**Background**

We run material handling as a service inside other companies' factories, and we build and repair our own fleet. Crates and small parts carriers now move on separate carts, and people lift the carriers onto benches. We need a mobile manipulator: a self-driving vehicle with a conveyor bay for crates, a rack for carriers and an arm that serves the rack. We will build 50 a year.

**Goals**

- Carry 600 x 400 mm crates, 50 kg in all, and pass them sideways to station conveyors whose belts lie 255 ± 5 mm above the floor.
- Carry two carriers, upright, up to 3 kg each. A carrier is 140 mm wide, 216 mm over its end lips and 82 mm high. The lips are 6 mm thick, stand out 8 mm and are notched at mid-width. Its underside has a locating hole and slot.
- Set carriers on benches 750 to 1000 mm high, their middle 400 mm out from the vehicle's side.
- Arm load 5 kg, gripper included, on an ISO 9409-1-50-4-M6 flange.
- At least 1 m/s, and 6 hours between charges at a mean 450 W from 48 V.

**Constraints**

- At most 1300 mm long, 1600 mm high with the arm parked, and able to pass 900 mm doors.
- At most 350 kg empty, for our vans' tail lifts.
- Dry indoor floors, level, with sills up to 5 mm.
- Works among people: ISO 3691-4 and ISO 10218. No cable on the arm may hang loose and snag.
- Technicians must change the battery on site without raising the vehicle, and be able to push a dead one away.
- Parts and bought units: about 45,000 euros per vehicle.
- Our shop cuts, folds, welds, machines, prints and assembles. Regular suppliers cover castings, forgings, mouldings, extrusions, gears, rubber, coating and electronics.

## Design

**A conveyor 255 mm off the floor**

The station height settles the layout. A conveyor on top of a normal vehicle body would be far too high, so the crate has to sit low, between whatever stands taller. I put a closed tower at each end of a low base and leave a 508 mm bay between them, open to both sides. The front tower carries the two carriers and the rear tower the arm. With a single tower, the carriers would stand beside the arm's foot and the arm would have to fold sharply back over itself. Two towers put the carriers at a comfortable reach and give me two cabinets. I need both, because battery, fuses and wheel drives already fill the base.

The heights stack up tightly. The floor plate's top is at 37 mm, the battery slides add 21 and the battery 122, which makes 180. The deck's top is at 210. A flat belt over 38 mm rollers brings the carrying face to 254, with the lower run 3 mm above the deck. One motor roller drives it. With 50 kg on sliding tape at a friction of 0.2, the pull is 98 N, or 2.0 N m at the belt, and the roller gives 3. Its spring brake holds the crate while driving.

The safety scanners need an all-round view. Mounted outside the ends, two 76 mm scanners would make the vehicle 1334 mm long, over the limit. I set them inside opposite corners, looking out through a gap between the covers at 186 and the deck's underside at 205. Their plane is at 198, only 5 mm above the raised sill under the bay, so each scanner stands on four studs whose nuts set its tilt.

**Keeping the wheels on the floor**

Two driven wheels at mid-length let the vehicle turn on the spot. On a rigid frame with castors at both ends, a sill under a castor could lift a driven wheel. So each driven wheel shares a rocker with its front castor, and the rear castors are bolted to the chassis. The pivot lies 140 mm ahead of the wheel and 245 behind the castor. A swing of 2° moves them 13 mm against each other, which covers a 5 mm sill.

Loaded, and with the second battery that the running time calls for, the vehicle is about 372 kg. Braking at 2 m/s² takes 744 N, or 30 N m a wheel on an 80 mm radius. The gearmotors are rated at 43. At 150 rpm they give 1.26 m/s, and the stop takes 0.40 m inside a 1 m protective field. Grip is the thinner margin. With the mass centred, the driven wheels carry 245/525 of the weight, so this stop needs a friction of 0.44, and more if the battery and the arm draw the mass rearward. That must be tried on a dusty floor. Until it passes, I set the drives and the safety controls that watch and time their stop to 1 m/s and a ramp of 1.25 m/s²: the stop then lasts 0.8 s and still takes 0.40 m, but needs a friction of only 0.27 with the mass centred. A stop button cuts the torque after 0.9 s, when the wheels stand. Even this gentler ramp must first hold on the dusty floor, also in reverse, where braking takes load off the driven wheels.

One 25 mm shaft of 42CrMo4 carries both rockers. It lies in a tube welded between the chassis walls. About 1.3 kN a side, 120 mm outside the wall, gives 102 MPa at the wall. The chassis is mostly laser-cut S235, welded, with the pivot bore reamed in line afterwards.

**Six joints from two sizes**

A finished arm of this class would take something like half the cost aim, and we could not repair its joints ourselves. I build it, with every joint on the same plan: frameless motor, hollow strain wave reducer at 100 to 1, brake, two encoders and a drive board under the cap.

The links are 425 and 392 mm. For the 1000 mm bench the first wrist axis stands 321 above the shoulder. That leaves √(817² − 321²) = 751, plus 95 to the last axis. With the arm's 109 mm side offset this is 853 from the base axis, or 460 beyond the vehicle's side.

At full stretch with the tool hanging, the shoulder carries about 50 N m from flange, gripper and carrier (5.6 kg at 0.91 m), 53 from forearm and wrists (7.2 kg at 0.75 m) and 19 from the upper arm. That makes 122 N m. The size 25 reducer allows 140 on average and 204 at peak; the motor gives 2.4 × 100 × 0.65 = 156. Using that size in the wrist too would save a set of drawings, but three such reducers add 4 kg out there, or 34 N m, and the shoulder would then need 156. So the wrist gets size 14, allowed 14 N m. With the carrier upright it needs about 7.

Each brake drops a pin between the teeth of a steel star. A rigid star would throw the shock into the reducer, so the star is clamped between bronze washers and slips at about 170 N m at a large joint: above the load, below the reducer's peak. That assumes a friction of 0.25, so the slip must be measured on the first joints.

The housings need a side port and an inner cable way, which suits sand casting in A356. At 150 of each size a year a die for each would be hard to pay back, and the cost aim rules it out. The straight links are drawn 6061 tube, bonded and screwed to turned ends. Caps and cable guides are printed PA12.

Supply and bus run through the joints' hollow centres as loose cores, held at both ends so that they twist in the straight between. Each joint has its own plugged length, and nothing hangs outside to snag.

The gripper spans the carrier. Held by friction alone at 0.3, 3 kg with another 1 g of acceleration would need 98 N a finger, and the motor gives just 100 (1.8 N m on a 9 mm pinion radius, shared by two racks). So grooved jaws take the lips from below, and a pin in each enters the notch. The weight then rests on metal.

**Towers, skin and supply**

The tower frames are welded 50 x 30 x 3 hollow section. A 20 mm aluminium plate under the rear head plate takes the arm's foot. The towers have about 3.1 m² of 1.5 mm side skin, door and wall: 13 kg in aluminium, 37 in steel. I take aluminium for the tail lift's sake. All of it is cut and folded without press tools, which also serves the cost aim.

The 48 V, 60 Ah battery holds 2.88 kWh, or 6.4 hours at 450 W. Batteries, gearmotors, reducers, motors, bearings, scanners, safety edges, rollers and controls are bought. In the base, cables pass the chassis walls through bushed ports and rise through the deck into the towers, where they end in plugs.

**Putting it together and opening it again**

Chassis, rockers and tower frames are welded and coated first. The rockers go in from below and the pivot shaft is pushed through. Power gear, deck and scanners follow, then towers, panels, skin and conveyor. Joints are built on the bench and joined from the foot outward; their caps close last, once the cores are plugged in. For a battery change the rear fascia and the pack's plugs come off, two screws free the pack and it slides out over the bumper. It weighs 33 kg, so two people lift it away. A button in that fascia opens the wheel brakes from a separate buffer battery.

**Check against the brief**

- Belt height: met at 254 mm, but the 6 mm step up to the highest station belts is to be tested. Crate load: met, 2.0 of 3 N m. The 400 mm crate side has 460 between the guides.
- Two carriers: met, side by side on a seat with two pins under each.
- Tool flange: met, four M6 on a 50 mm circle.
- Bench reach: met, 460 mm at the highest bench, where 400 is asked.
- Arm load of 5 kg: met with the tool hanging, at 122 of 140 N m, if the gripper keeps to 2 kg. Its drawn parts and bought units come to about 2.1, so its sleeve or beam must lose 0.1 kg, and it is to be weighed. Tipped level with a full carrier, the wrist needs an estimated 14 to 16 N m, so that pose may be passed through but not held. At a steady 2000 rpm the large reducer is rated at only 87 N m, so long fast work at full stretch costs life.
- Speed: the drives give 1.26 m/s, held to 1 m/s until the grip is proven; the stop from either is to be tested. Running time: missed. A new battery lasts 6 hours only if run almost flat, as they take 94 % of its charge; aged to 80 %, it lasts 5.1. Before release a second pack of 20 Ah must join it, behind the front tower's door, as the base is full: aged to 80 %, the two still hold 64 Ah, of which 6 hours take 88 %. Its place among the cables in the tower's foot, its fixing, its fuse and leads, and how it is charged along with the first are still to be worked out.
- Size: met, 1182 long, 786 wide and 1414 high with the arm parked over the carriers, against 1300, 900 mm doors and 1600.
- Mass: to be weighed. The model's 280 kg is too low: its parts, with the heavy tower tubes, and the bought units add up to about 305, and the second battery adds about 11, against a limit of 350.
- Sills of 5 mm: to be tested. The small rear castors are the limit, in reverse.
- Safety standards: missed by the arm, to be assessed for the rest. Scanners, safety edges and six stop buttons are in place. None of them notices a hand over a bench, so before any vehicle goes among people the arm's speed and force must be limited to what a person can safely take, by a safety function beyond the arm controller's safe stops. How it gets safe readings of speed and force from the joints is to be worked out; the values are to be worked out and measured, and will slow the arm's work.
- No loose cable on the arm: met. Battery change without raising the vehicle: met. Pushing a dead vehicle: to be tested for gearbox drag.
- Cost: not costed; all parts and bought units must be priced against the 45,000 euros before release. The home-built arm, sand castings, folded sheet and printed plastics serve it.
- Not yet in the model: it still lacks the second battery pack, the lighter gripper and the safety function that limits the arm's speed and force, its mass still stands at 280 kg, and its notes still give the drives 1.26 m/s, 2 m/s² and a torque cut after 0.7 s.

design.py (build123d, millimetres) builds the pieces and their assembly, and ends with product, the parts list, where each made piece names the folder of its shop programs. Its other words: bodies: what moves as one, the first standing still; joins: how the copies of a body hold; joints: a tree, each at 0 in the pose drawn; stops: copies that meet at the end of a range; couples: gears, screws, belts and cables; rolls: how it runs on the floor; cables: drawn only; order: each copy with the way it comes from, and how far; show: about six seconds of the product at work; along: threaded on before the wire is fixed; carries: the load of its use; yearly: how many are made in a year; spec: the ratings, loads, sizes and flows of such a product; drives: what moves each axis; tools: tool points with their payload. Part 1 of 6:

FILE: design.py
"""Mobile manipulator: a driven base, two towers round a conveyor bay, a six-axis arm and a carrier nest."""

import math
from collections import defaultdict, namedtuple
from functools import cache
from types import SimpleNamespace

from build123d import *


# ---------------------------------------------------------------- base
BASE_X, BASE_Y, CORNER = 575, 377, 75  # half length, half width, leg of the corner chamfers
CLEARANCE, SKIRT_Z, COVER_Z = 33, 52, 186  # underside, top of the bumpers, top of the covers
DECK_Z, DECK_T = 210, 5
SKIN, SKIN_R = 1.5, 3  # thickness of all covers, and their inner bend radius
FASCIA_Y = 258  # half width of the black end faces
APRON_X, APRON_Z = (-256, 300), 25  # between the bumpers the side cover reaches down; so does the front bumper's rail, as a lip
SILL_HALF, SILL_Z = 188, 193  # under the bay it reaches up, and stays 5 under the scanners' plane
BUMPER_Z, BUMPER_H, BUMPER_OUT, BUMPER_R = 44, 14, 16, 5  # the safety edges stand 11 beyond the doors and 7 beyond the side stop buttons
BUMPER_RAIL_T, BUMPER_GAP = 3, 0.5  # the rail that carries an edge, and its gap to the covers
BUMPER_STRIP, BUMPER_WALL = (4, 10), 2  # an edge's tapped aluminium strip, and the rubber round its switching chamber
BUMPER_SCREW_Y, BUMPER_SCREW_IN = 140, 35  # across the end, and from the rail's tips
BUMPER_LEAD_Y, BUMPER_LEAD_HOLE = 230, 6  # where an edge's lead passes the rail
SIDE_STOP, SIDE_STOP_SIZE, STOP_CUP_DEPTH = (-353, 129), (46, 42), 5.5  # the button's head stands 9 proud, for a palm
STOP_CUP_FLANGE, STOP_STUDS = (78, 56, 3), 32
SIDE_SLOT, SIDE_SLOT_SIZE = (368, 125), (160, 32)
CORNER_WINDOW_Z, CORNER_WINDOW_SIZE, CORNER_SENSOR_Z = 115, (74, 88), 93
CORNER_NOTCH = (92, 5)  # in the top edge over each corner window: width, depth
WINDOW_T, WINDOW_LAP = 3, 5
DISPLAY, DISPLAY_SIZE = (178, 123), (94, 50)
RECESS_Z, RECESS_SIZE, RECESS_DEPTH = 141, (124, 74), 28  # niche of the tilted display
TILTED_SIZE = (74, 58)
DISPLAY_STUDS, NICHE_STUDS, TILTED_SCREWS, LUG_PLATE = (40, 38), (73, 28), (30, 22), 3  # half pitches, and thickness of what the nuts and screws hold
FRONT_BUTTONS, FRONT_BUTTON_Z = (-110, -156, -202), 120
BUTTON_HOLE = 22.3  # IEC 60947-5-1 panel hole
CHARGER_Z, CHARGER_SIZE, CHARGER_SCREWS, CHARGER_DEPTH, CONTACT_Y = 110, (120, 44), 72, 20, 30
KEY_SWITCH, BRAKE_RELEASE = (-160, 120), (160, 120)
DISTANCE_SENSOR, LIGHT_STRIP = (24, 20, 8), (400, 12, 2)
HOLDER, HOLDER_DROP, HOLDER_STUDS, SENSOR_SCREWS = (14, 11), 34, 14, 5  # a distance sensor's holder: width of its neck, height of its foot; its studs under the sensor; half pitches
ANTENNA, ANTENNA_X = (50, 12, 3), 48  # behind each side window, beside the distance sensor

# ---------------------------------------------------------------- chassis and running gear
FLOOR_T = 4
FLOOR_Z = CLEARANCE + FLOOR_T
WALL_X, WALL_Y, WALL_T, WALL_R, WALL_FLANGE = 470, 165, 5, 6, 50  # half length, outer face
WALL_TOP = DECK_Z - DECK_T
ARCH_X, ARCH_Z = 58, 134  # the wheel motors pass through the walls here
BULKHEADS, BULKHEAD_TOP, EDGE_GUARD = (-WALL_X + 10, 62), 186, (200, 10, 2)  # the guard's length, legs and wall
CABLE_PORT, CABLE_PORT_X, POWER_PORT_X, CABLE_PORT_Z = 30, -290, -235, 160
DECK_SCREWS = [(x, y) for x in (-440, -340, 285, 440) for y in (-134, 134)]
POST, POST_SCREW_Z = 20, (75, 162)
POST_TOP = COVER_Z - SKIN
SIDE_POSTS, END_POST_Y = (-470, -240, 240, 470), 245
WHEEL_D, WHEEL_W, TRACK, TYRE_BORE = 160, 40, 630, 130
AXLE_Z = WHEEL_D / 2
GEAR_FLANGE, GEAR_PILOT, GEAR_HOLES = 86, 70, 70  # square flange, pilot, spacing of its four M6
GEAR_OUT_D, GEAR_OUT_PCD, GEAR_OUT_Y, HUB_WEB = 56, 42, 305, 10
ROCKER_Y, ROCKER_T, ROCKER_SWING = 275, 10, 2  # inner face; degrees each way
PIVOT_X, PIVOT_Z, PIVOT_D = -140, 110, 25
PIVOT_TUBE, PIVOT_SCREW_Y = (40, 8), 95  # welded between the walls, it backs the shaft from end to end
ROCKER_HUB_D, ROCKER_HUB_Y = 45, (167, 292)
BUSH_D, BUSH_L, BUSH_FLANGE_D, BUSH_FLANGE_T = 28, 21.5, 35, 1.5
PIVOT_HALF = ROCKER_HUB_Y[1] + BUSH_FLANGE_T + 0.2
CASTOR_X, CASTOR_Y, CASTOR_H, CASTOR_D, CASTOR_TRAIL = 385, 232, 105, 75, 22  # for level factory floors, with sills of 5 at most
CASTOR_PLATE, CASTOR_HOLES = (100, 85, 4), (80, 60)
PAD_T, PAD_L = 8, 100
GUSSET, GUSSET_T = (100, 60), 6
LUG, LUG_T, BUFFER_Y, BUFFER = (40, 70), 6, 215, 20
SCANNER, SCANNER_Z, SCANNER_SIZE, SCANNER_SCREWS = (495, 297), 124, (76, 79), 40  # it scans 74 above its base
STAND, STAND_X, STAND_SCREWS, STAND_SCREW_Z = (6, 64, 63), 36, 22, 82  # a welded upright; x from the scanner's axis outward to its face
SHELF_Z, SHELF_T, SHELF_LEG, SHELF_PLAY = 114, 4, 48, 3  # the scanner's bracket; its slots set the plane's height roughly
# The scanner stands on four M4 studs, each locked in its base by a nut. Two more nuts, on either side of the shelf, set pitch and roll by 3 degrees each way, 0.17 a flat;
# the plane may rise 0.38 degrees under the deck, and fall 0.4 over the sill.
AIM_STUD, AIM_STUD_IN, AIM_NUT = 30, 7, (7, 3.2)
BATTERY, BATTERY_X, BATTERY_FEET = (400, 310, 122), 68, 50  # it slides out to the rear, over the bumper and under the gap cover
SLIDE, SLIDE_Y, SLIDE_SCREWS, SLIDE_RAMP = (503, 20, 21), 95, (-215, 0, 215), (16, 4)
BATTERY_BAR, BATTERY_FOOT_T = (25, 150, 16), 6
WHEEL_DRIVE, WHEEL_DRIVE_AT = (150, 100, 42), (-255, 56)
CONTACTOR, CONTACTOR_AT = (56, 56, 62), (-395, -70)
FUSE, FUSE_AT, CHARGE_FUSE_AT, DISTRIBUTOR_AT = (70, 30, 34), (505, 187), (505, -200), (-395, 76)
DRIVE_FUSES, DRIVE_FUSES_AT, BUSBAR_AT = (70, 54, 34), (-395, 27), (-395, -22)  # under the deck's front window
BRAKE_RELAY, BRAKE_RELAY_AT = (36, 80, 30), (-88, 0)
CABLE_HOLE = 8  # takes a rubber bush
EAR, EAR_T = 12, 3  # mounting lugs of the bought electrical units

# ---------------------------------------------------------------- towers, each with x from its bay face outward
BAY_X = (-282, 226)
BAY_MID = sum(BAY_X) / 2
TOWER_END, TOWER_Y, TOWER_Z, TOP_T = 570, 375, 962, 4
FRONT = SimpleNamespace(name="Front", depth=TOWER_END + BAY_X[0], vent=21, stop=(103, 332), at=Location((BAY_X[0], 0, 0), (0, 0, 180)))
REAR = SimpleNamespace(name="Rear", depth=TOWER_END - BAY_X[1], vent=31, stop=(272, 285), at=Location((BAY_X[1], 0, 0)))
TOWERS = {"Front": FRONT, "Rear": REAR}
RETURN_Y = (346, 232)  # where a white cover ends, in the bay and behind the door
VENT_X, VENT_Z, VENT_D, VENT_PITCH, VENT_ROWS = 38, 260, 4, 7, 8
DOOR_PROUD = 10
LIGHT_Z, LIGHT_H, LIGHTS = 922, 19, ((0, 224), (181, 118), (-181, 118))  # middle and length of each part
BAY_SLOT_Z, BAY_SLOT = 919, (408, 28)
READER, READER_Y, READER_SCREWS = (76, 24, 8), -160, 60
BEAM_SENSOR, BEAM_SENSOR_Z, BEAM_SENSOR_SCREWS = (75, 20, 14), 842, 56  # it is screwed to the post at the bay's edge
TOP_BUTTONS, TOP_BUTTON_Y = (56, 106, 156), -338
TUBE, TUBE_WALL, TUBE_R = (50, 30), 3, 6  # EN 10219 hollow section
FOOT_PLATE_T, HEAD_PLATE_T = 5, 6
POST_Z = (DECK_Z + FOOT_PLATE_T, TOWER_Z - TOP_T - HEAD_PLATE_T)
POST_MID = sum(POST_Z) / 2  # the screw rows are even about this height
INNER_POST_Y, OUTER_POST_Y, POST_ROW = 345, 230, 13
COVER_SCREW_Z = [POST_MID + 164 * k for k in range(-2, 3)]
WALL_SCREW_Z = [POST_MID + 124 * (k - 2.5) for k in range(6)]
PANEL_RAIL_Z, PANEL_SCREW_Y, PANEL, PANEL_T = (455, 785), 180, (396, 400), 2
DIN_RAIL_Z, DIN_RAIL_L, DIN_SCREW_Y = (540, 700), 390, 185
CONTROLLER, CONTROLLER_HOLES = (280, 200, 120), (304, 120)
FAN, FAN_T, FAN_HOLES, FAN_AT, FAN_BRACKET_T = 60, 25, 50, (110, 338, 281), 2
HARNESS_WINDOW = (140, 200, 200)  # middle x, length, width
ARM_PLATE, ARM_PLATE_X = (264, 280, 20), 172
FIELD_MODULE, FIELD_MODULE_Z = (170, 44, 30), 750

# ---------------------------------------------------------------- conveyor and nest
CONVEYOR_HALF, CONVEYOR_Y, RAIL_W = 250, 372, 20
FRAME_H, BED_T, GUIDE_H = 39, 3, 33
ROLLER_D, ROLLER_Y, ROLLER_HALF, ROLLER_AXLE, BELT_T, BELT_HALF = 38, 348, 225, 12, 1.5, 220
CROWN = (110, 0.3)  # both rollers fall away toward their ends, which centres the belt: over what length and by how much
LINER_T = 0.5  # sliding tape on the bed: at a friction of 0.2 under the belt's fabric back, 50 kg take 2 N m
ROLLER_Z = DECK_Z + FRAME_H + BED_T + LINER_T - ROLLER_D / 2
# The belt is 1495 long, within 0.5 percent or 3.7 at the idler. 2.2 more stretch it by 0.3 percent to 400 N a run, and 4 are left for bedding in and tracking.
# At a friction of 0.35 on the motor roller's rubber, its peak pull takes 290 N a run.
IDLER_Y, TAKE_UP, TAKE_UP_Y = 340, 16, 342  # the idler with the belt just lying on; its travel, 6 in and 10 out
LEAD_SLOT, AXLE_SCREW_X = (8, 11, 19), 5  # the motor roller's lead leaves its axle's end by this slot: width, depth, run
NIP_GUARD, NIP_GUARD_T, NIP_GUARD_Y, NIP_EAR = (18.5, 13), 2, 24, (26, 28)  # height and foot; it closes the wedge between belt and deck to 4 mm
RAIL_SCREWS, GUIDE_SINK, GUIDE_SINK_D = (-220, 0, 220), 10, 10
EYE, EYE_Y, EYE_SCREWS = (34, 16, 16), 285, 24
FENCE_Y, FENCE_H, FENCE_T, FENCE_WING, FENCE_FLANGE, FENCE_SCREWS = 297, 104, 3, 22, 36, (-260, -130, 0, 130, 260)
CARRIER, CARRIER_PITCH, CARRIER_LIP, CARRIER_LIP_T = (140, 200, 82), 275, 8, 6
SEAT, SEAT_SCREWS = (100, 470, 6), (-220, 0, 220)
NEST_PIN_D, NEST_PIN_H, NEST_PIN_Y = 8, 8, (-60, 35)  # uneven, so that a carrier seats one way round only
NEST_SENSOR, NEST_SENSOR_M, NEST_SIGHT = (15, 32), 12, 10  # one looks up under each carrier: its body, its thread in the tower's top, and its hole in the seat
LIP_NOTCH = 5.3  # depth of the square V for a jaw's pin
BRACKET_AT, BRACKET_H, BRACKET_POST, BRACKET_ARM, BRACKET_T = (-482, -368), 134, 26, (76, 12), 20

# ---------------------------------------------------------------- arm
ARM_X, UPPER_ARM, FOREARM, TOOL_DROP = 362, 425, 392, 82  # the last from the second wrist's axis to the flange
ARM_TURN, UPPER_ARM_RISE, FOREARM_RISE = -2, 47.5, -3.5  # degrees about the base's axis, and above level
FOOT_D, FOOT_H, FOOT_PCD, FOOT_DOWEL_R = 149, 14, 132, 64
ELBOW_AXIS, ELBOW_PORT, ELBOW_BEND, ELBOW_WALL = 72, 80, 58, 6.5  # the forearm's axis and socket, from the mouth's middle; radius of the bend between
CAP_WALL, GASKET_T, GASKET_GAP = 3, 3, 2  # the foam gasket is squeezed by a third
FIT, BOND = 0.04, 0.06  # play on a pilot, and in a bonded seat, on the diameter
PRESS, BEARING_PRESS = 0.03, 0.02  # interference of a pressed hub, and of a bearing or encoder ring on its ground seat
TUBE_SEAT = 1  # the ends of a drawn tube are bored so much wider
STRETCH, LIP_SQUEEZE = 0.975, 0.8  # bore of a rubber ring to its seat; preload of a V-ring
TOOL_D, TOOL_PCD, TOOL_RECESS, TOOL_BOSS, TOOL_FLOOR = 63, 50, (31.5, 6.2), 6.5, 10  # ISO 9409-1-50-4-M6
TOOL_SOCKET, TOOL_SOCKET_M = (12, 6, 11), 10  # IEC 61076-2-104, 8 mm snap-in: across flats, height of hexagon and of potted tail
TOOL_PLUG, TOOL_PLUG_NOSE, TOOL_PLUG_OUTLET = 9, (6.5, 7), (16, -13)  # its diameter, its nose, and where its lead starts, from the flange's face

Circlip = namedtuple("Circlip", "groove slot t lug back hole wide gap")  # DIN 471

# A joint has z along its axis: 0 at the reducer's seat, the output below and the cap above. Its side port points to +x.
LARGE = SimpleNamespace(
    name="Large", od=110, room=100, axis=54, port=86, port_od=98, socket=88, socket_l=12, blend=4, hood=0,
    rim=99, slant=16, cap_top=125, cap_edge=13, window=(44, 18, 83), coupling=(8, 4, 12, 22.5), shoulder=27, web=7, spigot_bore=72, skirt=(115, 110.4),
    tube=(80, 4), collar=26, tube_lap=20,
    # hollow high-torque strain wave unit 25
    flange=(115, 9), pcd=102, screws=(12, 4), body=(90, 27.5), out=(76, 21), out_pcd=57, out_screw=12, shaft=(35, 29), input=(42, 33.5), input_pcd=35.5,
    # frameless motor 85 x 23 and what lies behind it
    stator=(85, 63), stack=23, coil=5.5, coil_rim=2.2, rotor_bore=51, stack_z=35.5, neck=82.4, plate_z=66, bearing=(50, 65, 7), hub_bearing=(30, 42, 7),
    plate_screw_r=46.5, standoff_r=42.5, disc_r=35, centre_tube=(25, 2), puller_r=23,
    board_r=46.5, inlet_r=38, lead_at=35, lead_r=40.5, lead_hole=8, port_lead_at=0, port_notch=(-22, 5), motor_notch=(52, 2), loop=17, throat=10, sway=4, drop_x=64,
    # V-ring V-90A: its seat, its section's height and body, and its fitted width
    v_ring=(92, 6, 6.8, 9),
    # slip clutch of the brake: 120 N on two bronze faces at r 28 slip at 1.7 N m, which is 170 N m at the joint
    flats=46.4, wave=(59, 50.5, 0.7), circlip=Circlip(groove=47, slot=2.15, t=2, lug=6.9, back=5.1, hole=2.5, wide=5, gap=6.3),
    rated=140, peak=204)
SMALL = SimpleNamespace(
    # Its port lies beside reducer and motor, and its barrel runs on over the reducer's flange as a hood.
    name="Small", od=80, room=72, axis=24, port=49, port_od=72, socket=64, socket_l=9, blend=3, hood=16,
    rim=63, slant=24, cap_top=91, cap_edge=10, window=(12, 28, 31), coupling=(6, 3, 10, 0), shoulder=22, web=5, spigot_bore=52,
    tube=(70, 3), collar=16, tube_lap=18,
    # short hollow high-torque strain wave unit 14
    flange=(70, 7), pcd=64, screws=(8, 3), body=(54, 20.5), out=(45, 19), out_pcd=34, out_screw=10, shaft=(18, 14), input=(27, 27), input_pcd=20,
    # frameless motor 60 x 10 and what lies behind it
    stator=(60, 43), stack=10, coil=4.5, coil_rim=1.8, rotor_bore=33, stack_z=27, neck=58, plate_z=43, bearing=(30, 42, 7), hub_bearing=(17, 26, 5),
    plate_screw_r=33, standoff_r=29.5, disc_r=22.5, centre_tube=(12, 1.5), puller_r=14,
    board_r=33.5, inlet_r=23, lead_at=30, lead_r=27, lead_hole=6, port_lead_at=-14, port_notch=(8, 3), motor_notch=(48, 2), loop=10.5, throat=5, sway=2, drop_x=34,
    # V-ring V-55A
    v_ring=(54, 5, 5.5, 7),
    # slip clutch of the brake: 30 N on two bronze faces at r 17 slip at 0.25 N m, which is 25 N m at the joint
    flats=28.2, wave=(37, 30.5, 0.3), circlip=Circlip(groove=28.6, slot=1.6, t=1.5, lug=5, back=3.5, hole=2, wide=4, gap=4.2),
    rated=14, peak=36)
SIZES = {"Large": LARGE, "Small": SMALL}
# The forearm's root bears the elbow's torque: a longer, wider spigot than the wrists', bonded and with eight M4
ROOT = SimpleNamespace(**{**vars(SMALL), "name": "Root", "port_od": 78, "socket": 68, "socket_l": 20, "spigot_bore": 54, "coupling": LARGE.coupling})
ELBOW_JOINT = SimpleNamespace(**{**vars(LARGE), "name": "Elbow", "cap_top": 160, "cap_edge": 16})  # a large joint under a deeper cap, whose top slants like its rim
TOOL_BODY = SimpleNamespace(**{**vars(SMALL), "port_od": 78, "coupling": (6, 3, 12, 0)})  # the tool flange's socket
HOOD_PLAY, BUS_HOLE_R = 0.6, 30  # round the small reducer's flange; where the bus passes a small joint's rear plate
RATIO, JOINT_SPEED, AIR_GAP = 100, 180, 0.6
PLATE_T, HUB_FLANGE = 8, 4
SLIDING, CREEP_RING, CREEP_GROOVE, RING_RELIEF = 0.03, 1.5, (1.2, 2), (1, 0.6)  # the rear bearing floats: its play, its O-ring's cord and groove, room round the encoder ring
PILOT_WALL, SEAT_GAP = 3, 1.5  # inside the V-ring's counterface; between counterface and seal seat
MAIN_BUS, WRIST_BUS = 6.8, 4  # diameters of the bundles of cores
CABLE_GUIDE, GUIDE_PLAY = (4, 1.2, 5), 0.3  # lengths of its sleeve, collar and post; glue gap on the diameter
TIE, TIE_HEAD = (2.5, 1), (5, 3.6, 4.7)
OUT_PILOT, OUT_DOWEL, TUBE_STEP = 3, (3, 8), 1  # depth of the output's pilot; its diamond pin; the centre tube's ends are turned so much smaller
RING_H, WAVE_H, WASHER_T, DISC_T, SHAFT_END, OUT_RING = 2.5, 2.8, 1, 2, 13, (14.5, 16.5)  # stack above the rear plate
BRAKE_TEETH, BRAKE_TOOTH, BRAKE_PIN, BRAKE_STROKE = 4, (8, 3.5), (4, 8), 3  # a tooth's width and height; the pin's diameter and length
BOARD_T, BOARD_STANDOFF, CAP_STANDOFF = 1.6, 20, 10
BLOCK, BLOCK_SCREWS, BLOCK_SINK, READER_SPLIT = (9, 18), 12, (4.8, 2.5), 10.5  # footprint of brake solenoid and encoder readers
PLATE_SCREW_AT, STANDOFF_AT, SOLENOID_AT, READER_AT, INLET_AT, WRIST_INLET_AT = (90, 210, 330), (60, 180, 300), 255, 135, 265, 152  # degrees

# ---------------------------------------------------------------- gripper, with z up from the tool flange's face
GRIP_D, GRIP_WALL, GRIP_TOP, GRIP_BOTTOM = 92, 4, 6, -96
ADAPTER_T, GRIP_FLOOR_T = 8, 10
BEAM, BEAM_SLOT, BEAM_ROOF = (48, 264, 24), 38, 5
BEAM_SCREWS, BEAM_COVER, BEAM_COVER_SCREWS = (12, 28), 216, (21.5, 90)
GRIP_MOTOR, GRIP_MOTOR_PCD, GRIP_PILOT, GRIP_SHAFT = (42, 66), 32, 22, 8
KEY, KEY_TOP = 3, 5.2  # width of the shaft's key, and its back from the axis
CAMERA_D, CAMERA_L, CAMERA_X = 12, 42, 34  # its barrel is threaded
VISION, VISION_SCREWS, VISION_AT = (36, 14, 29), 28, (29.5, 155)  # the camera's processor stands beside the motor, at this radius and angle
MODULE, TEETH, BACKLASH, FACE_W, PINION_HUB = 1, 18, 0.1, 8, (14, 6)
RACK_Y, RACK_W, RACK_SCREWS = (-26, 60), 10, (42, 54)
GUIDE_RAIL, GUIDE_RAIL_Y, CARRIAGE, CARRIAGE_Y, CARRIAGE_HOLES = (12, 70, 8), 92, (27, 45, 13), 88, 20  # size 12 profile rail
SLIDER, SLIDER_T, STROKE = (36, 36), 5, 15  # width and inner end; travel of each finger
FINGER, FINGER_SLOT, FINGER_SCREWS = (26, 8), (7, 56), 7
JAW, JAW_GROOVE, JAW_GAP, JAW_LEAD = (80, 16, 20), 9.5, 7, 3  # the lead-in finds a lip that is 3.5 too high or low
JAW_PAD, JAW_PAD_SHUT = (78, 6, 2), 1.8  # the motor's 100 N a finger squeeze each rubber pad by a tenth
JAW_PIN_D, JAW_PIN_Z = 4, 10.6  # across the groove: it enters a notch in the lip, and the carrier can't slide out
OVERTRAVEL = 3  # the fingers stop on the carrier, so far short of their inner stop pins

# ---------------------------------------------------------------- places that follow from the sizes
X, Y, Z = Vector(1, 0, 0), Vector(0, 1, 0), Vector(0, 0, 1)
BOTH = (-1, 1)
UP = (Align.CENTER, Align.CENTER, Align.MIN)
DOWN = (Align.CENTER, Align.CENTER, Align.MAX)


def frame(origin, z=Z, x=None):
    return Plane(origin=origin, z_dir=z, x_dir=x).location


def moved(at, x, y, z=0.0):
    return (at * Pos(x, y, z)).position


def toward(at, way):
    return (at * Pos(way)).position - at.position


def polar(r, degrees, z=0.0):
    return Vector(r * math.cos(math.radians(degrees)), r * math.sin(math.radians(degrees)), z)


def spread(count, start=0.0):
    return [start + 360 * k / count for k in range(count)]


BACK, ACROSS = polar(1, ARM_TURN), polar(1, ARM_TURN + 90)  # x and y, turned with the arm
UPPER_WAY, FORE_WAY = (Z * math.sin(math.radians(rise)) - BACK * math.cos(math.radians(rise)) for rise in (UPPER_ARM_RISE, FOREARM_RISE))
SEAT_1 = Vector(ARM_X, 0, POST_Z[1] + FOOT_H + LARGE.out[1])
SEAT_2 = SEAT_1 + Z * LARGE.axis - ACROSS * (LARGE.port + LARGE.shoulder)
SEAT_3 = SEAT_2 + UPPER_WAY * UPPER_ARM
ELBOW_FACE = SEAT_3 + ACROSS * LARGE.shoulder
SEAT_4 = ELBOW_FACE + ACROSS * (ELBOW_AXIS - SMALL.axis) + FORE_WAY * FOREARM
SEAT_5 = SEAT_4 - ACROSS * (SMALL.port + SMALL.shoulder) - BACK * SMALL.axis
SEAT_6 = SEAT_5 - BACK * (SMALL.port + SMALL.shoulder) - Z * SMALL.axis
TOOL_FACE_Z = SMALL.axis - TOOL_DROP
TOOL = SEAT_6 + Z * TOOL_FACE_Z
CARRIER_X, NEST_Y = TOOL.X, TOOL.Y + CARRIER_PITCH / 2  # the gripper holds the near carrier
LIP_Z = TOWER_Z + SEAT[2] + CARRIER[2] - TOOL.Z  # top of that carrier, from the tool flange
LIP_Y = CARRIER[1] / 2 + CARRIER_LIP
ROOF_Z = GRIP_BOTTOM - BEAM_ROOF
SLIDER_Z = ROOF_Z - CARRIAGE[2]
FINGER_Y = LIP_Y + JAW_PAD_SHUT + JAW[1] - JAW_GROOVE
JAW_Z = LIP_Z - CARRIER_LIP_T / 2
PITCH_R = MODULE * TEETH / 2

# ---------------------------------------------------------------- sketches and holes
FINE = {10: 1, 12: 1}
PITCH = {2.5: 0.45, 3: 0.5, 4: 0.7, 5: 0.8, 6: 1, 8: 1.25, **FINE}
CLEAR = {2.5: 2.9, 3: 3.4, 4: 4.5, 5: 5.5, 6: 6.6, 8: 9}
WIDE = {3: 4.2, 4: 5.3, 8: 10}  # holes that must find a thread in a weldment
WELD_NUT, WELD_NUT_HOLE = (14, 6.5), 10.5  # DIN 929 M8: across flats and height; the hole that centres it
CLINCH = {4: (5.4, 7.9, 2)}  # hole, body and height of a self-clinching nut
SUNK = 0.1  # countersunk heads lie so far under the face
Bore = namedtuple("Bore", "at along d depth tap thread sink ream", defaults=(0, 0, 0, False))


def drilled(at, along, d, depth):
    return Bore(Vector(at), Vector(along), d, depth)


def reamed(at, along, d, depth):
    return Bore(Vector(at), Vector(along), d, depth, ream=True)


def sunk(at, along, m, depth):
    """Clearance hole with a countersink for ISO 10642."""
    return Bore(Vector(at), Vector(along), CLEAR[m], depth, sink=round(2.24 * m + 2 * SUNK, 2))


def tapped(at, along, m, thread):
    """A thread of that length, drilled three pitches deeper."""
    return Bore(Vector(at), Vector(along), round(m - PITCH[m], 2), thread + 3 * PITCH[m], m, thread)


def tapped_through(at, along, m, wall):
    return tapped(at, along, m, wall + 2 * PITCH[m])


def outline(corners):
    """A face in XY through corners (x, y) or (x, y, radius)."""
    points, runs = [Vector(c[0], c[1]) for c in corners], []
    for k, (p, corner) in enumerate(zip(points, corners)):
        back, on = (points[k - 1] - p).normalized(), (points[(k + 1) % len(points)] - p).normalized()
        r, half = corner[2] if len(corner) > 2 else 0, math.radians(back.get_angle(on)) / 2
        runs.append((p + back * (r / math.tan(half)), p + (back + on).normalized() * (r / math.sin(half) - r), p + on * (r / math.tan(half))) if r else (p,))
    edges = []
    for run, following in zip(runs, runs[1:] + runs[:1]):
        if len(run) == 3:
            edges.append(Edge.make_three_point_arc(*run))
        if (following[0] - run[-1]).length > 1e-6:
            edges.append(Edge.make_line(run[-1], following[0]))
    face = Face(Wire(edges))
    return face if face.normal_at().Z > 0 else -face


def strip(path, t, r):
    """Section of bent sheet: the metal lies left of the path, and r is the inner radius."""
    points = [Vector(*p) for p in path]
    left = [Z.cross((b - a).normalized()) for a, b in zip(points, points[1:])]
    near, far = [], []
    for p, a, b in zip(points, left[:1] + left, left + left[-1:]):
        q, turn = p + (a + b) * (t / (1 + a.dot(b))), a.cross(b).Z
        radii = (0, 0) if abs(turn) < 1e-6 else (r + t, r) if turn > 0 else (r, r + t)
        near.append((p.X, p.Y, radii[0]))
        far.append((q.X, q.Y, radii[1]))
    return outline(near + far[::-1])


def broken(profile):
    """A turned profile (r, z) or (r, z, chamfer) as plain points."""
    out = []
    for k, corner in enumerate(profile):
        p = Vector(*corner[:2])
        ends = [p + (Vector(*profile[n][:2]) - p).normalized() * corner[2] for n in (k - 1, (k + 1) % len(profile))] if len(corner) > 2 else [p]
        out += [(round(q.X, 3), round(q.Y, 3)) for q in ends]
    return out


def turn(profile, mode=Mode.ADD):
    revolve(Plane.XZ * outline(broken(profile)), Axis.Z, mode=mode)


def sleeve(outer, inner, z0, z1):
    return [(inner / 2, z0), (outer / 2, z0), (outer / 2, z1), (inner / 2, z1)]


@cache
def cutter(d, depth, tap, thread, sink):
    r, mouth = d / 2, (tap or d) / 2
    top = [(0, -0.5), (sink / 2 + 0.5, -0.5), (mouth, sink / 2 - mouth)] if sink else [(0, -0.5), (mouth, -0.5)]
    return Solid.revolve(Plane.XZ * outline(top + ([(mouth, thread), (r, thread)] if tap else []) + [(r, depth), (0, depth + 0.3 * d)]), 360, Axis.Z)


def drill(bores):
    add([frame(b.at, b.along) * cutter(b.d, b.depth, b.tap, b.thread, b.sink) for b in bores], mode=Mode.SUBTRACT)


def plan(x0, x1, y, corner0, corner1, inset=0.0, r=3):
    """Plan of base or tower from x0 to x1, its corners chamfered at either end or not, drawn in by inset."""
    x0, x1, y = x0 + inset, x1 - inset, y - inset
    c0, c1 = (c - inset * (2 - math.sqrt(2)) if c else 0 for c in (corner0, corner1))
    half = ([(x0, c0 - y), (x0 + c0, -y)] if c0 else [(x0, -y)]) + ([(x1 - c1, -y), (x1, c1 - y)] if c1 else [(x1, -y)])
    return [(a, b, r) for a, b in half + [(a, -b) for a, b in half[::-1]]]


def cross(half_x, half_y):
    return [(sx * half_x, sy * half_y) for sx in BOTH for sy in BOTH]


# ================================================================ arm
def plate_top(j):
    return j.plate_z + PLATE_T


def board_z(j):
    return plate_top(j) + BOARD_STANDOFF


def rim_plane(j, lift=0.0):
    slant = math.radians(j.slant)
    return Plane(origin=(0, 0, j.rim), x_dir=(math.cos(slant), 0, math.sin(slant)), z_dir=(-math.sin(slant), 0, math.cos(slant))).offset(lift)


def port_plane(j):
    """Face of the side port, with z pointing out."""
    return Plane(origin=(j.port, 0, j.axis), x_dir=Y, z_dir=X)


def coupling_angles(j):
    return spread(j.coupling[0], j.coupling[3])


def socket_holes(j, mouth):
    """Countersunk holes round a socket whose mouth lies in that plane."""
    wall = (j.port_od - j.socket) / 2
    return [sunk(mouth.from_local_coords(polar(j.port_od / 2, a, -j.socket_l / 2)), mouth.from_local_coords(polar(-1, a)) - mouth.origin, j.coupling[1], wall + 1.5) for a in coupling_angles(j)]


def spigot_holes(j, z):
    return [tapped_through(polar(j.socket / 2, a, z), polar(-1, a), j.coupling[1], (j.socket - j.spigot_bore) / 2) for a in coupling_angles(j)]


def flange_angles(j):
    return spread(j.screws[0], 180 / j.screws[0])


def seat_holes(j):
    return [tapped(polar(j.pcd / 2, a), Z, j.screws[1], 9) for a in flange_angles(j)]


def ledge_holes(j):
    return [tapped(polar(j.plate_screw_r, a, j.plate_z), -Z, 3, 6) for a in PLATE_SCREW_AT]


def gear_top(j):
    return j.body[1] + 1.5


def hood_bore(j):
    return j.flange[0] + HOOD_PLAY


def housing_bore(j):
    hood = [(0, -j.hood), (hood_bore(j) / 2 + 0.5, -j.hood), (hood_bore(j) / 2, 0.5 - j.hood), (hood_bore(j) / 2, 0)] if j.hood else [(0, 0)]
    return hood + [(j.body[0] / 2 + 0.5, 0), (j.body[0] / 2, 0.5), (j.body[0] / 2, gear_top(j)), (j.neck / 2, gear_top(j)), (j.neck / 2, j.stack_z),
                   ((j.stator[0] + BOND) / 2, j.stack_z), ((j.stator[0] + BOND) / 2, j.plate_z, 0.5), (j.room / 2, j.plate_z), (j.room / 2, j.cap_top), (0, j.cap_top)]


def blend(part, radius):
    """Rounds the saddle where a branch meets its barrel."""
    fillet([e for e in part.edges() if e.geom_type not in (GeomType.LINE, GeomType.CIRCLE)], radius)


@cache
def housing_skin(size, stock=0.0):
    """Barrel and side port as cast, with that stock on the ends."""
    j = SIZES[size]
    with BuildPart() as skin:
        with Locations((0, 0, -j.hood - stock)):
            Cylinder(j.od / 2, j.cap_top + j.hood + stock, rotation=(0, 0, 180), align=UP)
        with BuildSketch(port_plane(j).offset(stock).rotated((90, 0, 0))):
            Circle(j.port_od / 2)
        extrude(amount=-j.port - stock)
        blend(skin, j.blend)
        split(bisect_by=rim_plane(j, stock), keep=Keep.BOTTOM)
    return skin.part


@cache
def port_room(size):
    """Cored room of the side port, and its window into the barrel for the cables."""
    j = SIZES[size]
    with BuildPart() as room:
        with BuildSketch(port_plane(j)):
            Circle(j.socket / 2 - 2)
        extrude(amount=-j.port)
        Cylinder(j.od / 2 - 1, 2 * j.cap_top, rotation=(0, 0, 180), mode=Mode.SUBTRACT)
        blend(room, 2.5)
        with BuildSketch(Plane.YZ.offset(j.room / 2 - 15)):
            with Locations((0, j.window[2])):
                SlotOverall(max(j.window[:2]), min(j.window[:2]), rotation=90 * (j.window[1] > j.window[0]))
        extrude(amount=j.port - j.room / 2 + 13)
    return room.part


def socket(j, mouth):
    """Bores the socket for a spigot under that plane."""
    bore = [(0, 0), (j.socket / 2 + 0.5, 0), (j.socket / 2, -0.5), (j.socket / 2, -j.socket_l), (0, -j.socket_l)]
    revolve(mouth * (Plane.XZ * outline(bore)), Axis(mouth.origin, mouth.z_dir), mode=Mode.SUBTRACT)
    drill(socket_holes(j, mouth))


def make_housing(j):
    skin, room = housing_skin(j.name), port_room(j.name)
    with BuildPart() as housing:
        add(skin)
        add(room, mode=Mode.SUBTRACT)
        turn(housing_bore(j), Mode.SUBTRACT)
        socket(j, port_plane(j))
        drill(seat_holes(j) + ledge_holes(j))
    return housing.part


def crown(j, inset):
    """A cap's outside, drawn in by inset."""
    r, top = j.od / 2 - inset, j.cap_top - inset
    with BuildPart() as body:
        if j is ELBOW_JOINT:
            Cylinder(r, 2 * top, align=UP)
            split(bisect_by=rim_plane(j).moved(Pos(0, 0, top - j.rim)), keep=Keep.BOTTOM)
            fillet(body.edges().filter_by(GeomType.ELLIPSE), j.cap_edge - inset)
        else:
            revolve(Plane.XZ * outline([(0, 0), (r, 0), (r, top - 2, j.cap_edge - inset), (r / 2, top, 2 * r), (0, top)]), Axis.Z)
    return body.part


def cap_seat(j):
    """Underside of the cap's three bosses."""
    return board_z(j) + BOARD_T + CAP_STANDOFF


CAP_BOSS = 3  # floor under each cap screw


def make_cap(j):
    posts = [polar(j.standoff_r, a, cap_seat(j)) for a in STANDOFF_AT]
    skin, middle, room = (crown(j, inset) for inset in (0, CAP_WALL / 2, CAP_WALL))
    with BuildPart() as bosses:
        with Locations(posts):
            Cylinder(5.5, j.cap_top, align=UP)
        add(middle, mode=Mode.INTERSECT)
    with BuildPart() as cap:
        add(skin)
        add(room, mode=Mode.SUBTRACT)
        split(bisect_by=rim_plane(j, GASKET_GAP), keep=Keep.TOP)
        add(bosses.part)
        with Locations([p + Z * CAP_BOSS for p in posts]):
            Cylinder(3.2, j.cap_top, align=UP, mode=Mode.SUBTRACT)
            Cylinder(CLEAR[3] / 2, CAP_BOSS, align=DOWN, mode=Mode.SUBTRACT)
    return cap.part


def make_gasket(j):
    stretch = 1 / math.cos(math.radians(j.slant))
    with BuildPart() as gasket:
        with BuildSketch():
            Ellipse(j.od / 2 * stretch, j.od / 2)
            Ellipse((j.room / 2 + 0.75) * stretch, j.room / 2 + 0.75, mode=Mode.SUBTRACT)
        extrude(amount=GASKET_T)
    return gasket.part


def tube_seat(j):
    """Diameter of the centre tube's turned ends."""
    return j.centre_tube[0] - TUBE_STEP


def output_cup(j):
    """From the centre tube's bore over the reducer's output, which it centres on, to the rim: that of a skirt, or of a plain disc under a hood."""
    out_r, face, top = j.out[0] / 2 + FIT / 2, -j.out[1], -j.flange[1] - 1
    pilot = [((tube_seat(j) + BOND) / 2, face), (out_r, face), (out_r, face + OUT_PILOT, 0.3)]
    if j.hood:
        return pilot + [(j.out[0] / 2 + PILOT_WALL, face + OUT_PILOT), (j.out[0] / 2 + PILOT_WALL, counterface(j)), (j.od / 2, counterface(j), 0.5)]
    return pilot + [(j.skirt[1] / 2, face + OUT_PILOT), (j.skirt[1] / 2, top, 0.3), (j.skirt[0] / 2, top, 0.5)]


def output_floor(j):
    """The face that the output screws bear on."""
    return -j.out[1] - j.web


def counterface(j):
    """The V-ring's back lies on the heads of the reducer's screws, and its lip runs on this face."""
    return -j.flange[1] - j.screws[1] - j.v_ring[3]


def seal_recess(j):
    """Its two diameters, and from where to where."""
    return j.skirt[1], j.out[0] + 2 * PILOT_WALL, counterface(j), OUT_PILOT - j.out[1]


SEAL_SEAT_Z = (counterface(LARGE) + SEAT_GAP, -LARGE.flange[1])
SEAL_SEAT_PROFILE = [((LARGE.body[0] + BOND) / 2, SEAL_SEAT_Z[0]), (LARGE.v_ring[0] / 2, SEAL_SEAT_Z[0], 0.4), (LARGE.v_ring[0] / 2, SEAL_SEAT_Z[1]), ((LARGE.body[0] + BOND) / 2, SEAL_SEAT_Z[1])]


def make_seal_seat():
    """Bonded on the large reducer's nose, which is too short for the V-ring's body."""
    return make_turned(SEAL_SEAT_PROFILE)


def output_flange_profile(j):
    r, end = (j.socket - FIT) / 2, -j.shoulder - j.socket_l + 0.5
    return output_cup(j) + [(output_cup(j)[-1][0], min(-j.out[1] - 1, counterface(j) - 2)), (j.port_od / 2, -j.shoulder), (r, -j.shoulder), (r, end, 0.8), (j.spigot_bore / 2, end, 0.5),
                            (j.spigot_bore / 2, output_floor(j)), ((tube_seat(j) + BOND) / 2, output_floor(j), 0.3)]


def output_holes(j):
    return [drilled(polar(j.out_pcd / 2, a, output_floor(j)), Z, CLEAR[j.screws[1]], -output_floor(j) - j.out[1] + 1) for a in flange_angles(j)]


def output_dowel_hole(j):
    return [reamed((j.out_pcd / 2, 0, output_floor(j)), Z, OUT_DOWEL[0] - 0.02, -output_floor(j) - j.out[1] + 1)]


def output_flange_holes(j):
    return output_holes(j) + output_dowel_hole(j) + spigot_holes(j, -j.shoulder - j.socket_l / 2)


def make_output_flange(j):
    with BuildPart() as flange:
        turn(output_flange_profile(j))
        if not j.hood:
            turn(sleeve(*seal_recess(j)), Mode.SUBTRACT)
        drill(output_flange_holes(j))
    return flange.part


FOOT_Z = -LARGE.out[1] - FOOT_H
FOOT_PROFILE = output_cup(LARGE) + [(LARGE.skirt[0] / 2, -LARGE.out[1]), (FOOT_D / 2, -LARGE.out[1], 2), (FOOT_D / 2, FOOT_Z, 0.5), (LARGE.spigot_bore / 2, FOOT_Z, 0.5),
                                    (LARGE.spigot_bore / 2, output_floor(LARGE)), ((tube_seat(LARGE) + BOND) / 2, output_floor(LARGE), 0.3)]
FOOT_BOLTS = [polar(FOOT_PCD / 2, a) for a in spread(4, 45)]
FOOT_DOWELS = [polar(FOOT_DOWEL_R, a) for a in (90, 270)]
FOOT_HOLES = (output_holes(LARGE) + output_dowel_hole(LARGE) + [tapped_through(p + Z * FOOT_Z, Z, 8, FOOT_H) for p in FOOT_BOLTS]
              + [reamed(p + Z * FOOT_Z, Z, 8.05, FOOT_H + 1) for p in FOOT_DOWELS])


def make_foot():
    with BuildPart() as foot:
        turn(FOOT_PROFILE)
        turn(sleeve(*seal_recess(LARGE)), Mode.SUBTRACT)
        drill(FOOT_HOLES)
    return foot.part


# Heights above the rear plate: motor encoder ring, wave washer, friction washer, brake disc, friction washer, circlip.
DISC_Z = RING_H + WAVE_H + WASHER_T
CIRCLIP_Z = DISC_Z + DISC_T + WASHER_T
FLATS_Z = RING_H + 1


def hub_z(j):
    """Lower end of the encoder hub and of its bearing, above the rear plate."""
    return SHAFT_END - j.hub_bearing[2]


def centre_tube_profile(j):
    """One shoulder stops on the output flange, the other takes the encoder hub."""
    r, seat, bore = j.centre_tube[0] / 2, tube_seat(j) / 2, board_hole(j) / 2
    foot, low, high, top = output_floor(j), -j.out[1], plate_top(j) + hub_z(j), plate_top(j) + OUT_RING[1]
    return [(bore, foot, 0.3), (seat, foot, 0.3), (seat, low), (r, low), (r, high), (seat, high), (seat, top, 0.3), (bore, top, 0.3)]


def make_centre_tube(j):
    with BuildPart() as tube:
        turn(centre_tube_profile(j))
    return tube.part


def make_cable_guide(j, bundle):
    """Its sleeve lines the board's hole or the centre tube's foot, under z = 0. The cores pass its flared throat on the joint's axis, and are tied to its post."""
    (deep, collar, post), r, throat = CABLE_GUIDE, (board_hole(j) - GUIDE_PLAY) / 2, j.throat / 2
    top, aside = 2 * collar + post, X * (bundle / 2 - throat)
    with BuildPart() as guide:
        turn([(0, -deep), (r, -deep), (r, 0), (r + 2, 0), (r + 2, collar), (0, collar)])
        with Locations((bundle / 2, 0, top)):  # the post, and the head that keeps the tie on
            Cylinder(bundle / 2, top, align=DOWN)
            Cylinder(bundle / 2 + TIE[1], collar, align=DOWN)
        flare = outline([(0, -deep), (1.2 * throat, -deep), (throat, -deep / 2, 4), (throat, top), (0, top)])
        revolve(Pos(aside) * (Plane.XZ * flare), Axis(aside, Z), mode=Mode.SUBTRACT)
    return guide.part


def ring_bore(j):
    """Of the output encoder ring."""
    return 2 * j.disc_r - 10


def encoder_hub_profile(j):
    """Pressed on the centre tube, it carries the output encoder ring. Its plain journal slides into the bearing in the rotor shaft and is bonded there, so that no press works through the balls."""
    bore, journal, rim, (ledge, top) = (tube_seat(j) - PRESS) / 2, (j.hub_bearing[0] - BOND / 2) / 2, ring_bore(j) / 2, OUT_RING
    return [(bore, hub_z(j)), (journal, hub_z(j), 0.3), (journal, ledge - 1),
            (rim + 1.5, ledge - 1), (rim + 1.5, ledge), (rim, ledge), (rim, top, 0.3), (bore, top, 0.3)]


def encoder_hub_holes(j):
    """Two screws in these threads bear on the rotor shaft's end and draw the hub off with its bearing; then the joint comes apart."""
    return [tapped_through((s * j.puller_r, 0, OUT_RING[1]), -Z, 3, OUT_RING[1] - OUT_RING[0] + 1) for s in BOTH]


def make_encoder_hub(j):
    with BuildPart() as hub:
        turn(encoder_hub_profile(j))
        drill(encoder_hub_holes(j))
    return hub.part


def rotor_shaft_top(j):
    return plate_top(j) + SHAFT_END


def rotor_shaft_profile(j, stock=0.0):
    """With that stock a side on its two bearing seats."""
    face, top, rotor_z, bearing_z = j.input[1], rotor_shaft_top(j), j.stack_z - 2, plate_top(j) - j.bearing[2]
    foot, pilot, seat = rotor_z - 3, (j.input[0] + FIT / 2) / 2, (j.rotor_bore - BOND / 2) / 2
    journal, bore = (j.bearing[0] + BEARING_PRESS) / 2 + stock, (j.hub_bearing[1] - BEARING_PRESS) / 2 - stock
    return [(pilot, foot, 0.3), (seat + 2, foot, 0.3), (seat + 2, rotor_z), (seat, rotor_z), (seat, bearing_z), (journal, bearing_z), (journal, top, 0.3),
            (bore, top, 0.3), (bore, face + HUB_FLANGE), (j.shaft[1] / 2, face + HUB_FLANGE), (j.shaft[1] / 2, face), (pilot, face)]


def circlip_groove(j):
    """Its diameter, and from where to where."""
    return j.circlip.groove, plate_top(j) + CIRCLIP_Z, plate_top(j) + CIRCLIP_Z + j.circlip.slot


def rotor_shaft_holes(j):
    return [drilled(polar(j.input_pcd / 2, a, j.input[1]), Z, 3.2, HUB_FLANGE + 0.5) for a in spread(6)]


def make_rotor_shaft(j):
    with BuildPart() as shaft:
        turn(rotor_shaft_profile(j))
        turn(sleeve(j.od, *circlip_groove(j)), Mode.SUBTRACT)
        with BuildSketch(Plane.XY.offset(rotor_shaft_top(j))):  # two flats drive the friction washers
            Circle(j.od / 2)
            Rectangle(j.flats, j.od, mode=Mode.SUBTRACT)
        extrude(amount=FLATS_Z - SHAFT_END, mode=Mode.SUBTRACT)
        drill(rotor_shaft_holes(j))
    return shaft.part


def make_brake_disc(j):
    """A star that is free on the shaft: when the pin catches a tooth, it slips between the friction washers."""
    with BuildPart() as disc:
        with BuildSketch():
            with PolarLocations(j.disc_r - BRAKE_TOOTH[1], BRAKE_TEETH, SOLENOID_AT + 180 / BRAKE_TEETH):
                Rectangle(2 * BRAKE_TOOTH[1], BRAKE_TOOTH[0])
            Circle(j.disc_r, mode=Mode.INTERSECT)
            Circle(j.disc_r - BRAKE_TOOTH[1])
            Circle(j.bearing[0] / 2 + 0.1, mode=Mode.SUBTRACT)
        extrude(amount=DISC_T)
    return disc.part


def make_friction_washer(j):
    with BuildPart() as washer:
        with BuildSketch():
            Circle(j.disc_r - BRAKE_TOOTH[1] - 0.5)
        extrude(amount=WASHER_T)
        with BuildSketch():
            Circle(j.bearing[0] / 2 + 0.1)
            Rectangle(j.flats + 0.2, j.od, mode=Mode.INTERSECT)
        extrude(amount=WASHER_T, mode=Mode.SUBTRACT)
    return washer.part


def block_screws(j, angle):
    return [polar(j.disc_r + 2.5 + BLOCK[0] / 2, angle) + polar(s * BLOCK_SCREWS / 2, angle + 90) for s in BOTH]


def motor_ring_r(j):
    return j.disc_r - 1.5


def rear_plate_profile(j):
    """The reducer's bearings locate the rotor: the rear bearing's outer ring is free to slide either way in this bore."""
    r, seat, top, relief = (j.room - FIT) / 2, (j.bearing[1] + SLIDING) / 2, plate_top(j), motor_ring_r(j) + RING_RELIEF[0]
    return [(seat, j.plate_z, 0.5), (r, j.plate_z, 0.6), (r, top, 0.3), (relief, top), (relief, top - RING_RELIEF[1]), (seat, top - RING_RELIEF[1])]


def creep_groove(j):
    """Its diameter, and from where to where. An O-ring in it, squeezed by a fifth, keeps the outer ring from creeping round."""
    middle = plate_top(j) - j.bearing[2] / 2
    return j.bearing[1] + 2 * CREEP_GROOVE[0], middle - CREEP_GROOVE[1] / 2, middle + CREEP_GROOVE[1] / 2

def motor_lead_hole(j):
    """Its bush stays 1.5 clear of the motor encoder ring."""
    return polar(j.lead_r, j.lead_at)


def rear_plate_holes(j):
    top = Z * plate_top(j)
    return ([drilled(polar(j.plate_screw_r, a) + top, -Z, CLEAR[3], PLATE_T + 1) for a in PLATE_SCREW_AT]
            + [drilled(motor_lead_hole(j) + top, -Z, j.lead_hole, PLATE_T + 1)]
            + [drilled(X * BUS_HOLE_R + top, -Z, CABLE_HOLE, PLATE_T + 1)] * (j is SMALL)
            + [tapped_through(polar(j.standoff_r, a) + top, -Z, 3, PLATE_T) for a in STANDOFF_AT]
            + [tapped_through(p + top, -Z, 2.5, PLATE_T) for a in (SOLENOID_AT, READER_AT) for p in block_screws(j, a)])


def make_rear_plate(j):
    with BuildPart() as plate:
        turn(rear_plate_profile(j))
        turn(sleeve(creep_groove(j)[0], 0, *creep_groove(j)[1:]), Mode.SUBTRACT)
        drill(rear_plate_holes(j))
    return plate.part


def board_hole(j):
    return j.centre_tube[0] - 2 * j.centre_tube[1]


def board_sockets(j):
    """Where the leads are plugged in, all on the side toward the cap. At the elbow the wrist's thinner bus leaves by a fused socket."""
    block_r, outer = j.disc_r + 2.5 + BLOCK[0] / 2, j.stator[0] / 2 - 3.5
    aside = math.degrees(18 / block_r)
    return {"shaft": polar(j.inlet_r, INLET_AT), "port": polar(outer, j.port_lead_at), "motor": polar(outer, j.lead_at),
            "brake": polar(block_r - 2, SOLENOID_AT - aside), "encoders": polar(block_r - 2, READER_AT - aside),
            **({"wrist": polar(outer, WRIST_INLET_AT)} if j is LARGE else {})}


def on_board(p):
    """A place in the joint, on the board itself, which lies with its chips toward the motor."""
    return Vector(p.X, -p.Y)


def make_drive_board(j):
    with BuildPart() as board:
        with BuildSketch():
            Circle(j.board_r)
            Circle(board_hole(j) / 2, mode=Mode.SUBTRACT)
            with Locations([on_board(polar(j.standoff_r, a)) for a in STANDOFF_AT]):
                Circle(1.6, mode=Mode.SUBTRACT)
            for angle, r in (j.port_notch, j.motor_notch):  # the bus and the motor's leads come up through these
                with Locations(on_board(polar(j.board_r, angle))):
                    Circle(r, mode=Mode.SUBTRACT)
        extrude(amount=BOARD_T)
    return board.part


def tube_bore(j):
    return j.tube[0] - 2 * j.tube[1] + TUBE_SEAT


def bored_tube(od, wall, z0, z1, low, high):
    """A drawn tube with a seat of those depths in each end."""
    raw, seat = od / 2 - wall, od / 2 - wall + TUBE_SEAT / 2
    return [(seat, z0, 0.4), (od / 2, z0), (od / 2, z1), (seat, z1, 0.4), (seat, z1 - high), (raw, z1 - high), (raw, z0 + low), (seat, z0 + low)]


def tube_end_profile(j):
    """z = 0 bears on the port; the spigot lies below, the flared collar and the tube's seat above."""
    r, end, seat, top = (j.socket - FIT) / 2, 0.5 - j.socket_l, (tube_bore(j) - BOND) / 2, j.collar + j.tube_lap
    return [(j.spigot_bore / 2, end, 0.5), (r, end, 0.8), (r, 0), (j.port_od / 2, 0, 0.5), (j.port_od / 2, 5), (j.tube[0] / 2 + (j.port_od - j.tube[0]) / 12, 0.7 * j.collar), (j.tube[0] / 2, j.collar),
            (seat, j.collar), (seat, top, 0.8), (seat - 6, top, 0.5), (seat - 6, 7), (j.spigot_bore / 2, 1)]


TUBE_SCREW_AT = spread(6, 30)


def tube_end_holes(j):
    return spigot_holes(j, -j.socket_l / 2) + [tapped_through(polar(tube_bore(j) / 2, a, j.collar + j.tube_lap / 2), polar(-1, a), j.screws[1], 6) for a in TUBE_SCREW_AT]


def make_tube_end(j):
    with BuildPart() as end:
        turn(tube_end_profile(j))
        drill(tube_end_holes(j))
    return end.part


def tube_length(j):
    return (UPPER_ARM - 2 * j.port if j is LARGE else FOREARM - ELBOW_PORT - j.port) - 2 * j.collar


def arm_tube_holes(j):
    return [sunk(polar(j.tube[0] / 2, a, z), polar(-1, a), j.screws[1], j.tube[1] + 1.5) for z in (j.tube_lap / 2, tube_length(j) - j.tube_lap / 2) for a in TUBE_SCREW_AT]


def arm_tube_profile(j):
    return bored_tube(*j.tube, 0, tube_length(j), j.tube_lap + 1, j.tube_lap + 1)


def make_arm_tube(j):
    with BuildPart() as tube:
        turn(arm_tube_profile(j))
        drill(arm_tube_holes(j))
    return tube.part


ELBOW_MOUTH = Plane(origin=(0, 0, 0), x_dir=X, z_dir=-Z)
ELBOW_BRANCH = Plane(origin=(ELBOW_PORT, 0, ELBOW_AXIS), x_dir=Y, z_dir=X)


@cache
def elbow_body(inset=0.0, stock=0.0):
    """A bend that tapers from the joint to the forearm; drawn in by inset, its ends longer by stock."""
    r, tip, centre = LARGE.port_od / 2 - inset, ROOT.port_od / 2 - inset, Vector(ELBOW_BEND, 0, ELBOW_AXIS - ELBOW_BEND)
    with BuildPart() as body:
        for angle in map(math.radians, range(0, 91, 10)):
            outward = Z * math.sin(angle) - X * math.cos(angle)
            with BuildSketch(Plane(origin=centre + outward * ELBOW_BEND, x_dir=outward, z_dir=Y.cross(outward))):
                Circle(r + (tip - r) * math.sin(angle) ** 2)
        loft()
        for end, length in ((ELBOW_MOUTH, centre.Z), (ELBOW_BRANCH, ELBOW_PORT - centre.X)):
            extrude(body.faces().filter_by(GeomType.PLANE).sort_by_distance(end.origin)[0], length + stock, dir=end.z_dir)
    return body.part


def make_elbow():
    skin, room = elbow_body(), elbow_body(ELBOW_WALL, 1)
    with BuildPart() as elbow:
        add(skin)
        add(room, mode=Mode.SUBTRACT)
        socket(LARGE, ELBOW_MOUTH)
        socket(ROOT, ELBOW_BRANCH)
    return elbow.part


TOOL_MOUTH = Plane.XY.offset(-SMALL.shoulder)
TOOL_BOLTS = [polar(TOOL_PCD / 2, a) for a in spread(4, 45)]
TOOL_DOWEL = polar(TOOL_PCD / 2, 90)
TOOL_CABLE_D = 14
TOOL_SOCKET_HOLE = tapped_through(Z * (TOOL_FACE_Z + TOOL_FLOOR), -Z, TOOL_SOCKET_M, TOOL_FLOOR - TOOL_RECESS[1])
TOOL_FLANGE_PROFILE = [(SMALL.socket / 2, -SMALL.shoulder, 0.5), (TOOL_BODY.port_od / 2, -SMALL.shoulder, 1), (TOOL_BODY.port_od / 2, TOOL_FACE_Z + TOOL_BOSS, 0.5),
                       ((TOOL_D - FIT) / 2, TOOL_FACE_Z + TOOL_BOSS), ((TOOL_D - FIT) / 2, TOOL_FACE_Z, 1), (TOOL_RECESS[0] / 2, TOOL_FACE_Z, 1),
                       (TOOL_RECESS[0] / 2, TOOL_FACE_Z + TOOL_RECESS[1]), (TOOL_SOCKET_HOLE.d / 2, TOOL_FACE_Z + TOOL_RECESS[1]),
                       (TOOL_SOCKET_HOLE.d / 2, TOOL_FACE_Z + TOOL_FLOOR), (SMALL.socket / 2, TOOL_FACE_Z + TOOL_FLOOR)]
TOOL_FLANGE_HOLES = (socket_holes(TOOL_BODY, TOOL_MOUTH) + [tapped_through(p + Z * TOOL_FACE_Z, Z, 6, TOOL_FLOOR) for p in TOOL_BOLTS]
                     + [reamed(TOOL_DOWEL + Z * TOOL_FACE_Z, Z, 6.03, TOOL_FLOOR + 1), TOOL_SOCKET_HOLE])


def make_tool_flange():
    with BuildPart() as flange:
        turn(TOOL_FLANGE_PROFILE)
        drill(TOOL_FLANGE_HOLES)
    return flange.part


# ---------------------------------------------------------------- bought parts of a joint
def holes(points, d, z0, z1):
    add([Pos(p[0], p[1], z0) * Solid.make_cylinder(d / 2, z1 - z0) for p in map(tuple, points)], mode=Mode.SUBTRACT)


# The reducer is drawn as on its data sheet, with the output facing +z.
def make_reducer_case(j):
    (flange_d, flange_t), (body_d, depth), (out_d, out_z) = j.flange, j.body, j.out
    with BuildPart() as case:
        with Locations((0, 0, -depth)):
            Cylinder(body_d / 2, depth + out_z - OUT_PILOT - 0.5, align=UP)
        chamfer(case.edges().filter_by(GeomType.CIRCLE), 0.8)
        Cylinder(flange_d / 2, flange_t, align=UP)
        with Locations((0, 0, flange_t)):
            with PolarLocations(j.pcd / 2, j.screws[0]):
                Hole((j.screws[1] + 0.5) / 2, flange_t)
        with BuildSketch(Plane.XY.offset(0.2 * depth - depth)):  # joint of the input cover
            Circle(body_d / 2 + 1)
            Circle(body_d / 2 - 0.4, mode=Mode.SUBTRACT)
        extrude(amount=0.5, mode=Mode.SUBTRACT)
        with Locations((0, 0, -depth)):
            with PolarLocations(0.43 * body_d, 6, start_angle=30):  # sunk screws of the cover
                Cylinder(0.035 * body_d, 4, mode=Mode.SUBTRACT)
        with Locations((0, 0, 2)):  # the output turns in here, on its rollers
            Cylinder(out_d / 2 + 0.45, out_z, align=UP, mode=Mode.SUBTRACT)
        Hole(j.shaft[0] / 2 + 0.45)
    return case.part


def make_reducer_output(j):
    with BuildPart() as output:
        with Locations((0, 0, 2.3)):
            Cylinder(j.out[0] / 2, j.out[1] - 2.3, align=UP)
        chamfer(output.edges().filter_by(GeomType.CIRCLE), 0.5)
        with Locations((0, 0, j.out[1])):
            with PolarLocations(j.out_pcd / 2, j.screws[0]):
                Hole(j.screws[1] / 2, 2 * j.screws[1])
            with Locations(polar(j.out_pcd / 2, flange_angles(j)[0])):
                Hole(OUT_DOWEL[0] / 2 + 0.01, OUT_DOWEL[1] / 2 + 1)
            Cylinder(j.shaft[0] / 2 + 2.5, 2, mode=Mode.SUBTRACT)  # seat of the shaft's seal
        Hole(j.shaft[0] / 2 + 0.45)
    return output.part


def make_reducer_input(j):
    with BuildPart() as shaft:
        with Locations((0, 0, -j.input[1])):
            Cylinder(j.shaft[0] / 2, j.input[1] + j.out[1] - 0.5, align=UP)
            Cylinder(j.input[0] / 2, j.input[1] - j.body[1] - 0.4, align=UP)
            with PolarLocations(j.input_pcd / 2, 6):
                Cylinder(1.5, 9, mode=Mode.SUBTRACT)
        Hole(j.shaft[1] / 2)
        chamfer(shaft.faces().sort_by(Axis.Z)[-1].edges(), 0.5)
    return shaft.part


def make_stator(j):
    with BuildPart() as stator:
        turn(sleeve(*j.stator, j.stack_z, j.stack_z + j.stack))
        with Locations((0, 0, j.stack_z)):
            with PolarLocations(j.stator[1] / 2, 18):  # slot mouths
                Box(2.4, 1.2, j.stack, align=UP, mode=Mode.SUBTRACT)
    return stator.part


def make_windings(j):
    outer, inner = j.stator[0] / 2 - j.coil_rim, j.stator[1] / 2 + 1.3
    with BuildPart() as windings:
        for root, tip in ((j.stack_z, j.stack_z - j.coil), (j.stack_z + j.stack, j.stack_z + j.stack + j.coil)):
            turn([(inner, root), (outer, root), (outer, tip, 1.4), (inner, tip, 1.4)])
    return windings.part


def make_rotor(j):
    outer = j.stator[1] - 2 * AIR_GAP
    with BuildPart() as rotor:
        turn(sleeve(outer, j.rotor_bore, j.stack_z - 2, j.stack_z + j.stack + 2))
        with Locations((0, 0, j.stack_z - 2)):
            with PolarLocations(outer / 2, 20):  # between the magnets
                Box(4, 0.5, j.stack + 4, align=UP, mode=Mode.SUBTRACT)
    return rotor.part


def make_bearing_ring(size, outer):
    bore, od, wide = size
    split_d = bore + (od - bore) / 3
    with BuildPart() as ring:
        if outer:
            turn([((split_d + 0.2) / 2, 0), (od / 2, 0, 0.4), (od / 2, wide, 0.4), ((split_d + 0.2) / 2, wide)])
        else:
            turn([(bore / 2, 0, 0.3), (split_d / 2, 0), (split_d / 2, wide), (bore / 2, wide, 0.3)])
    return ring.part
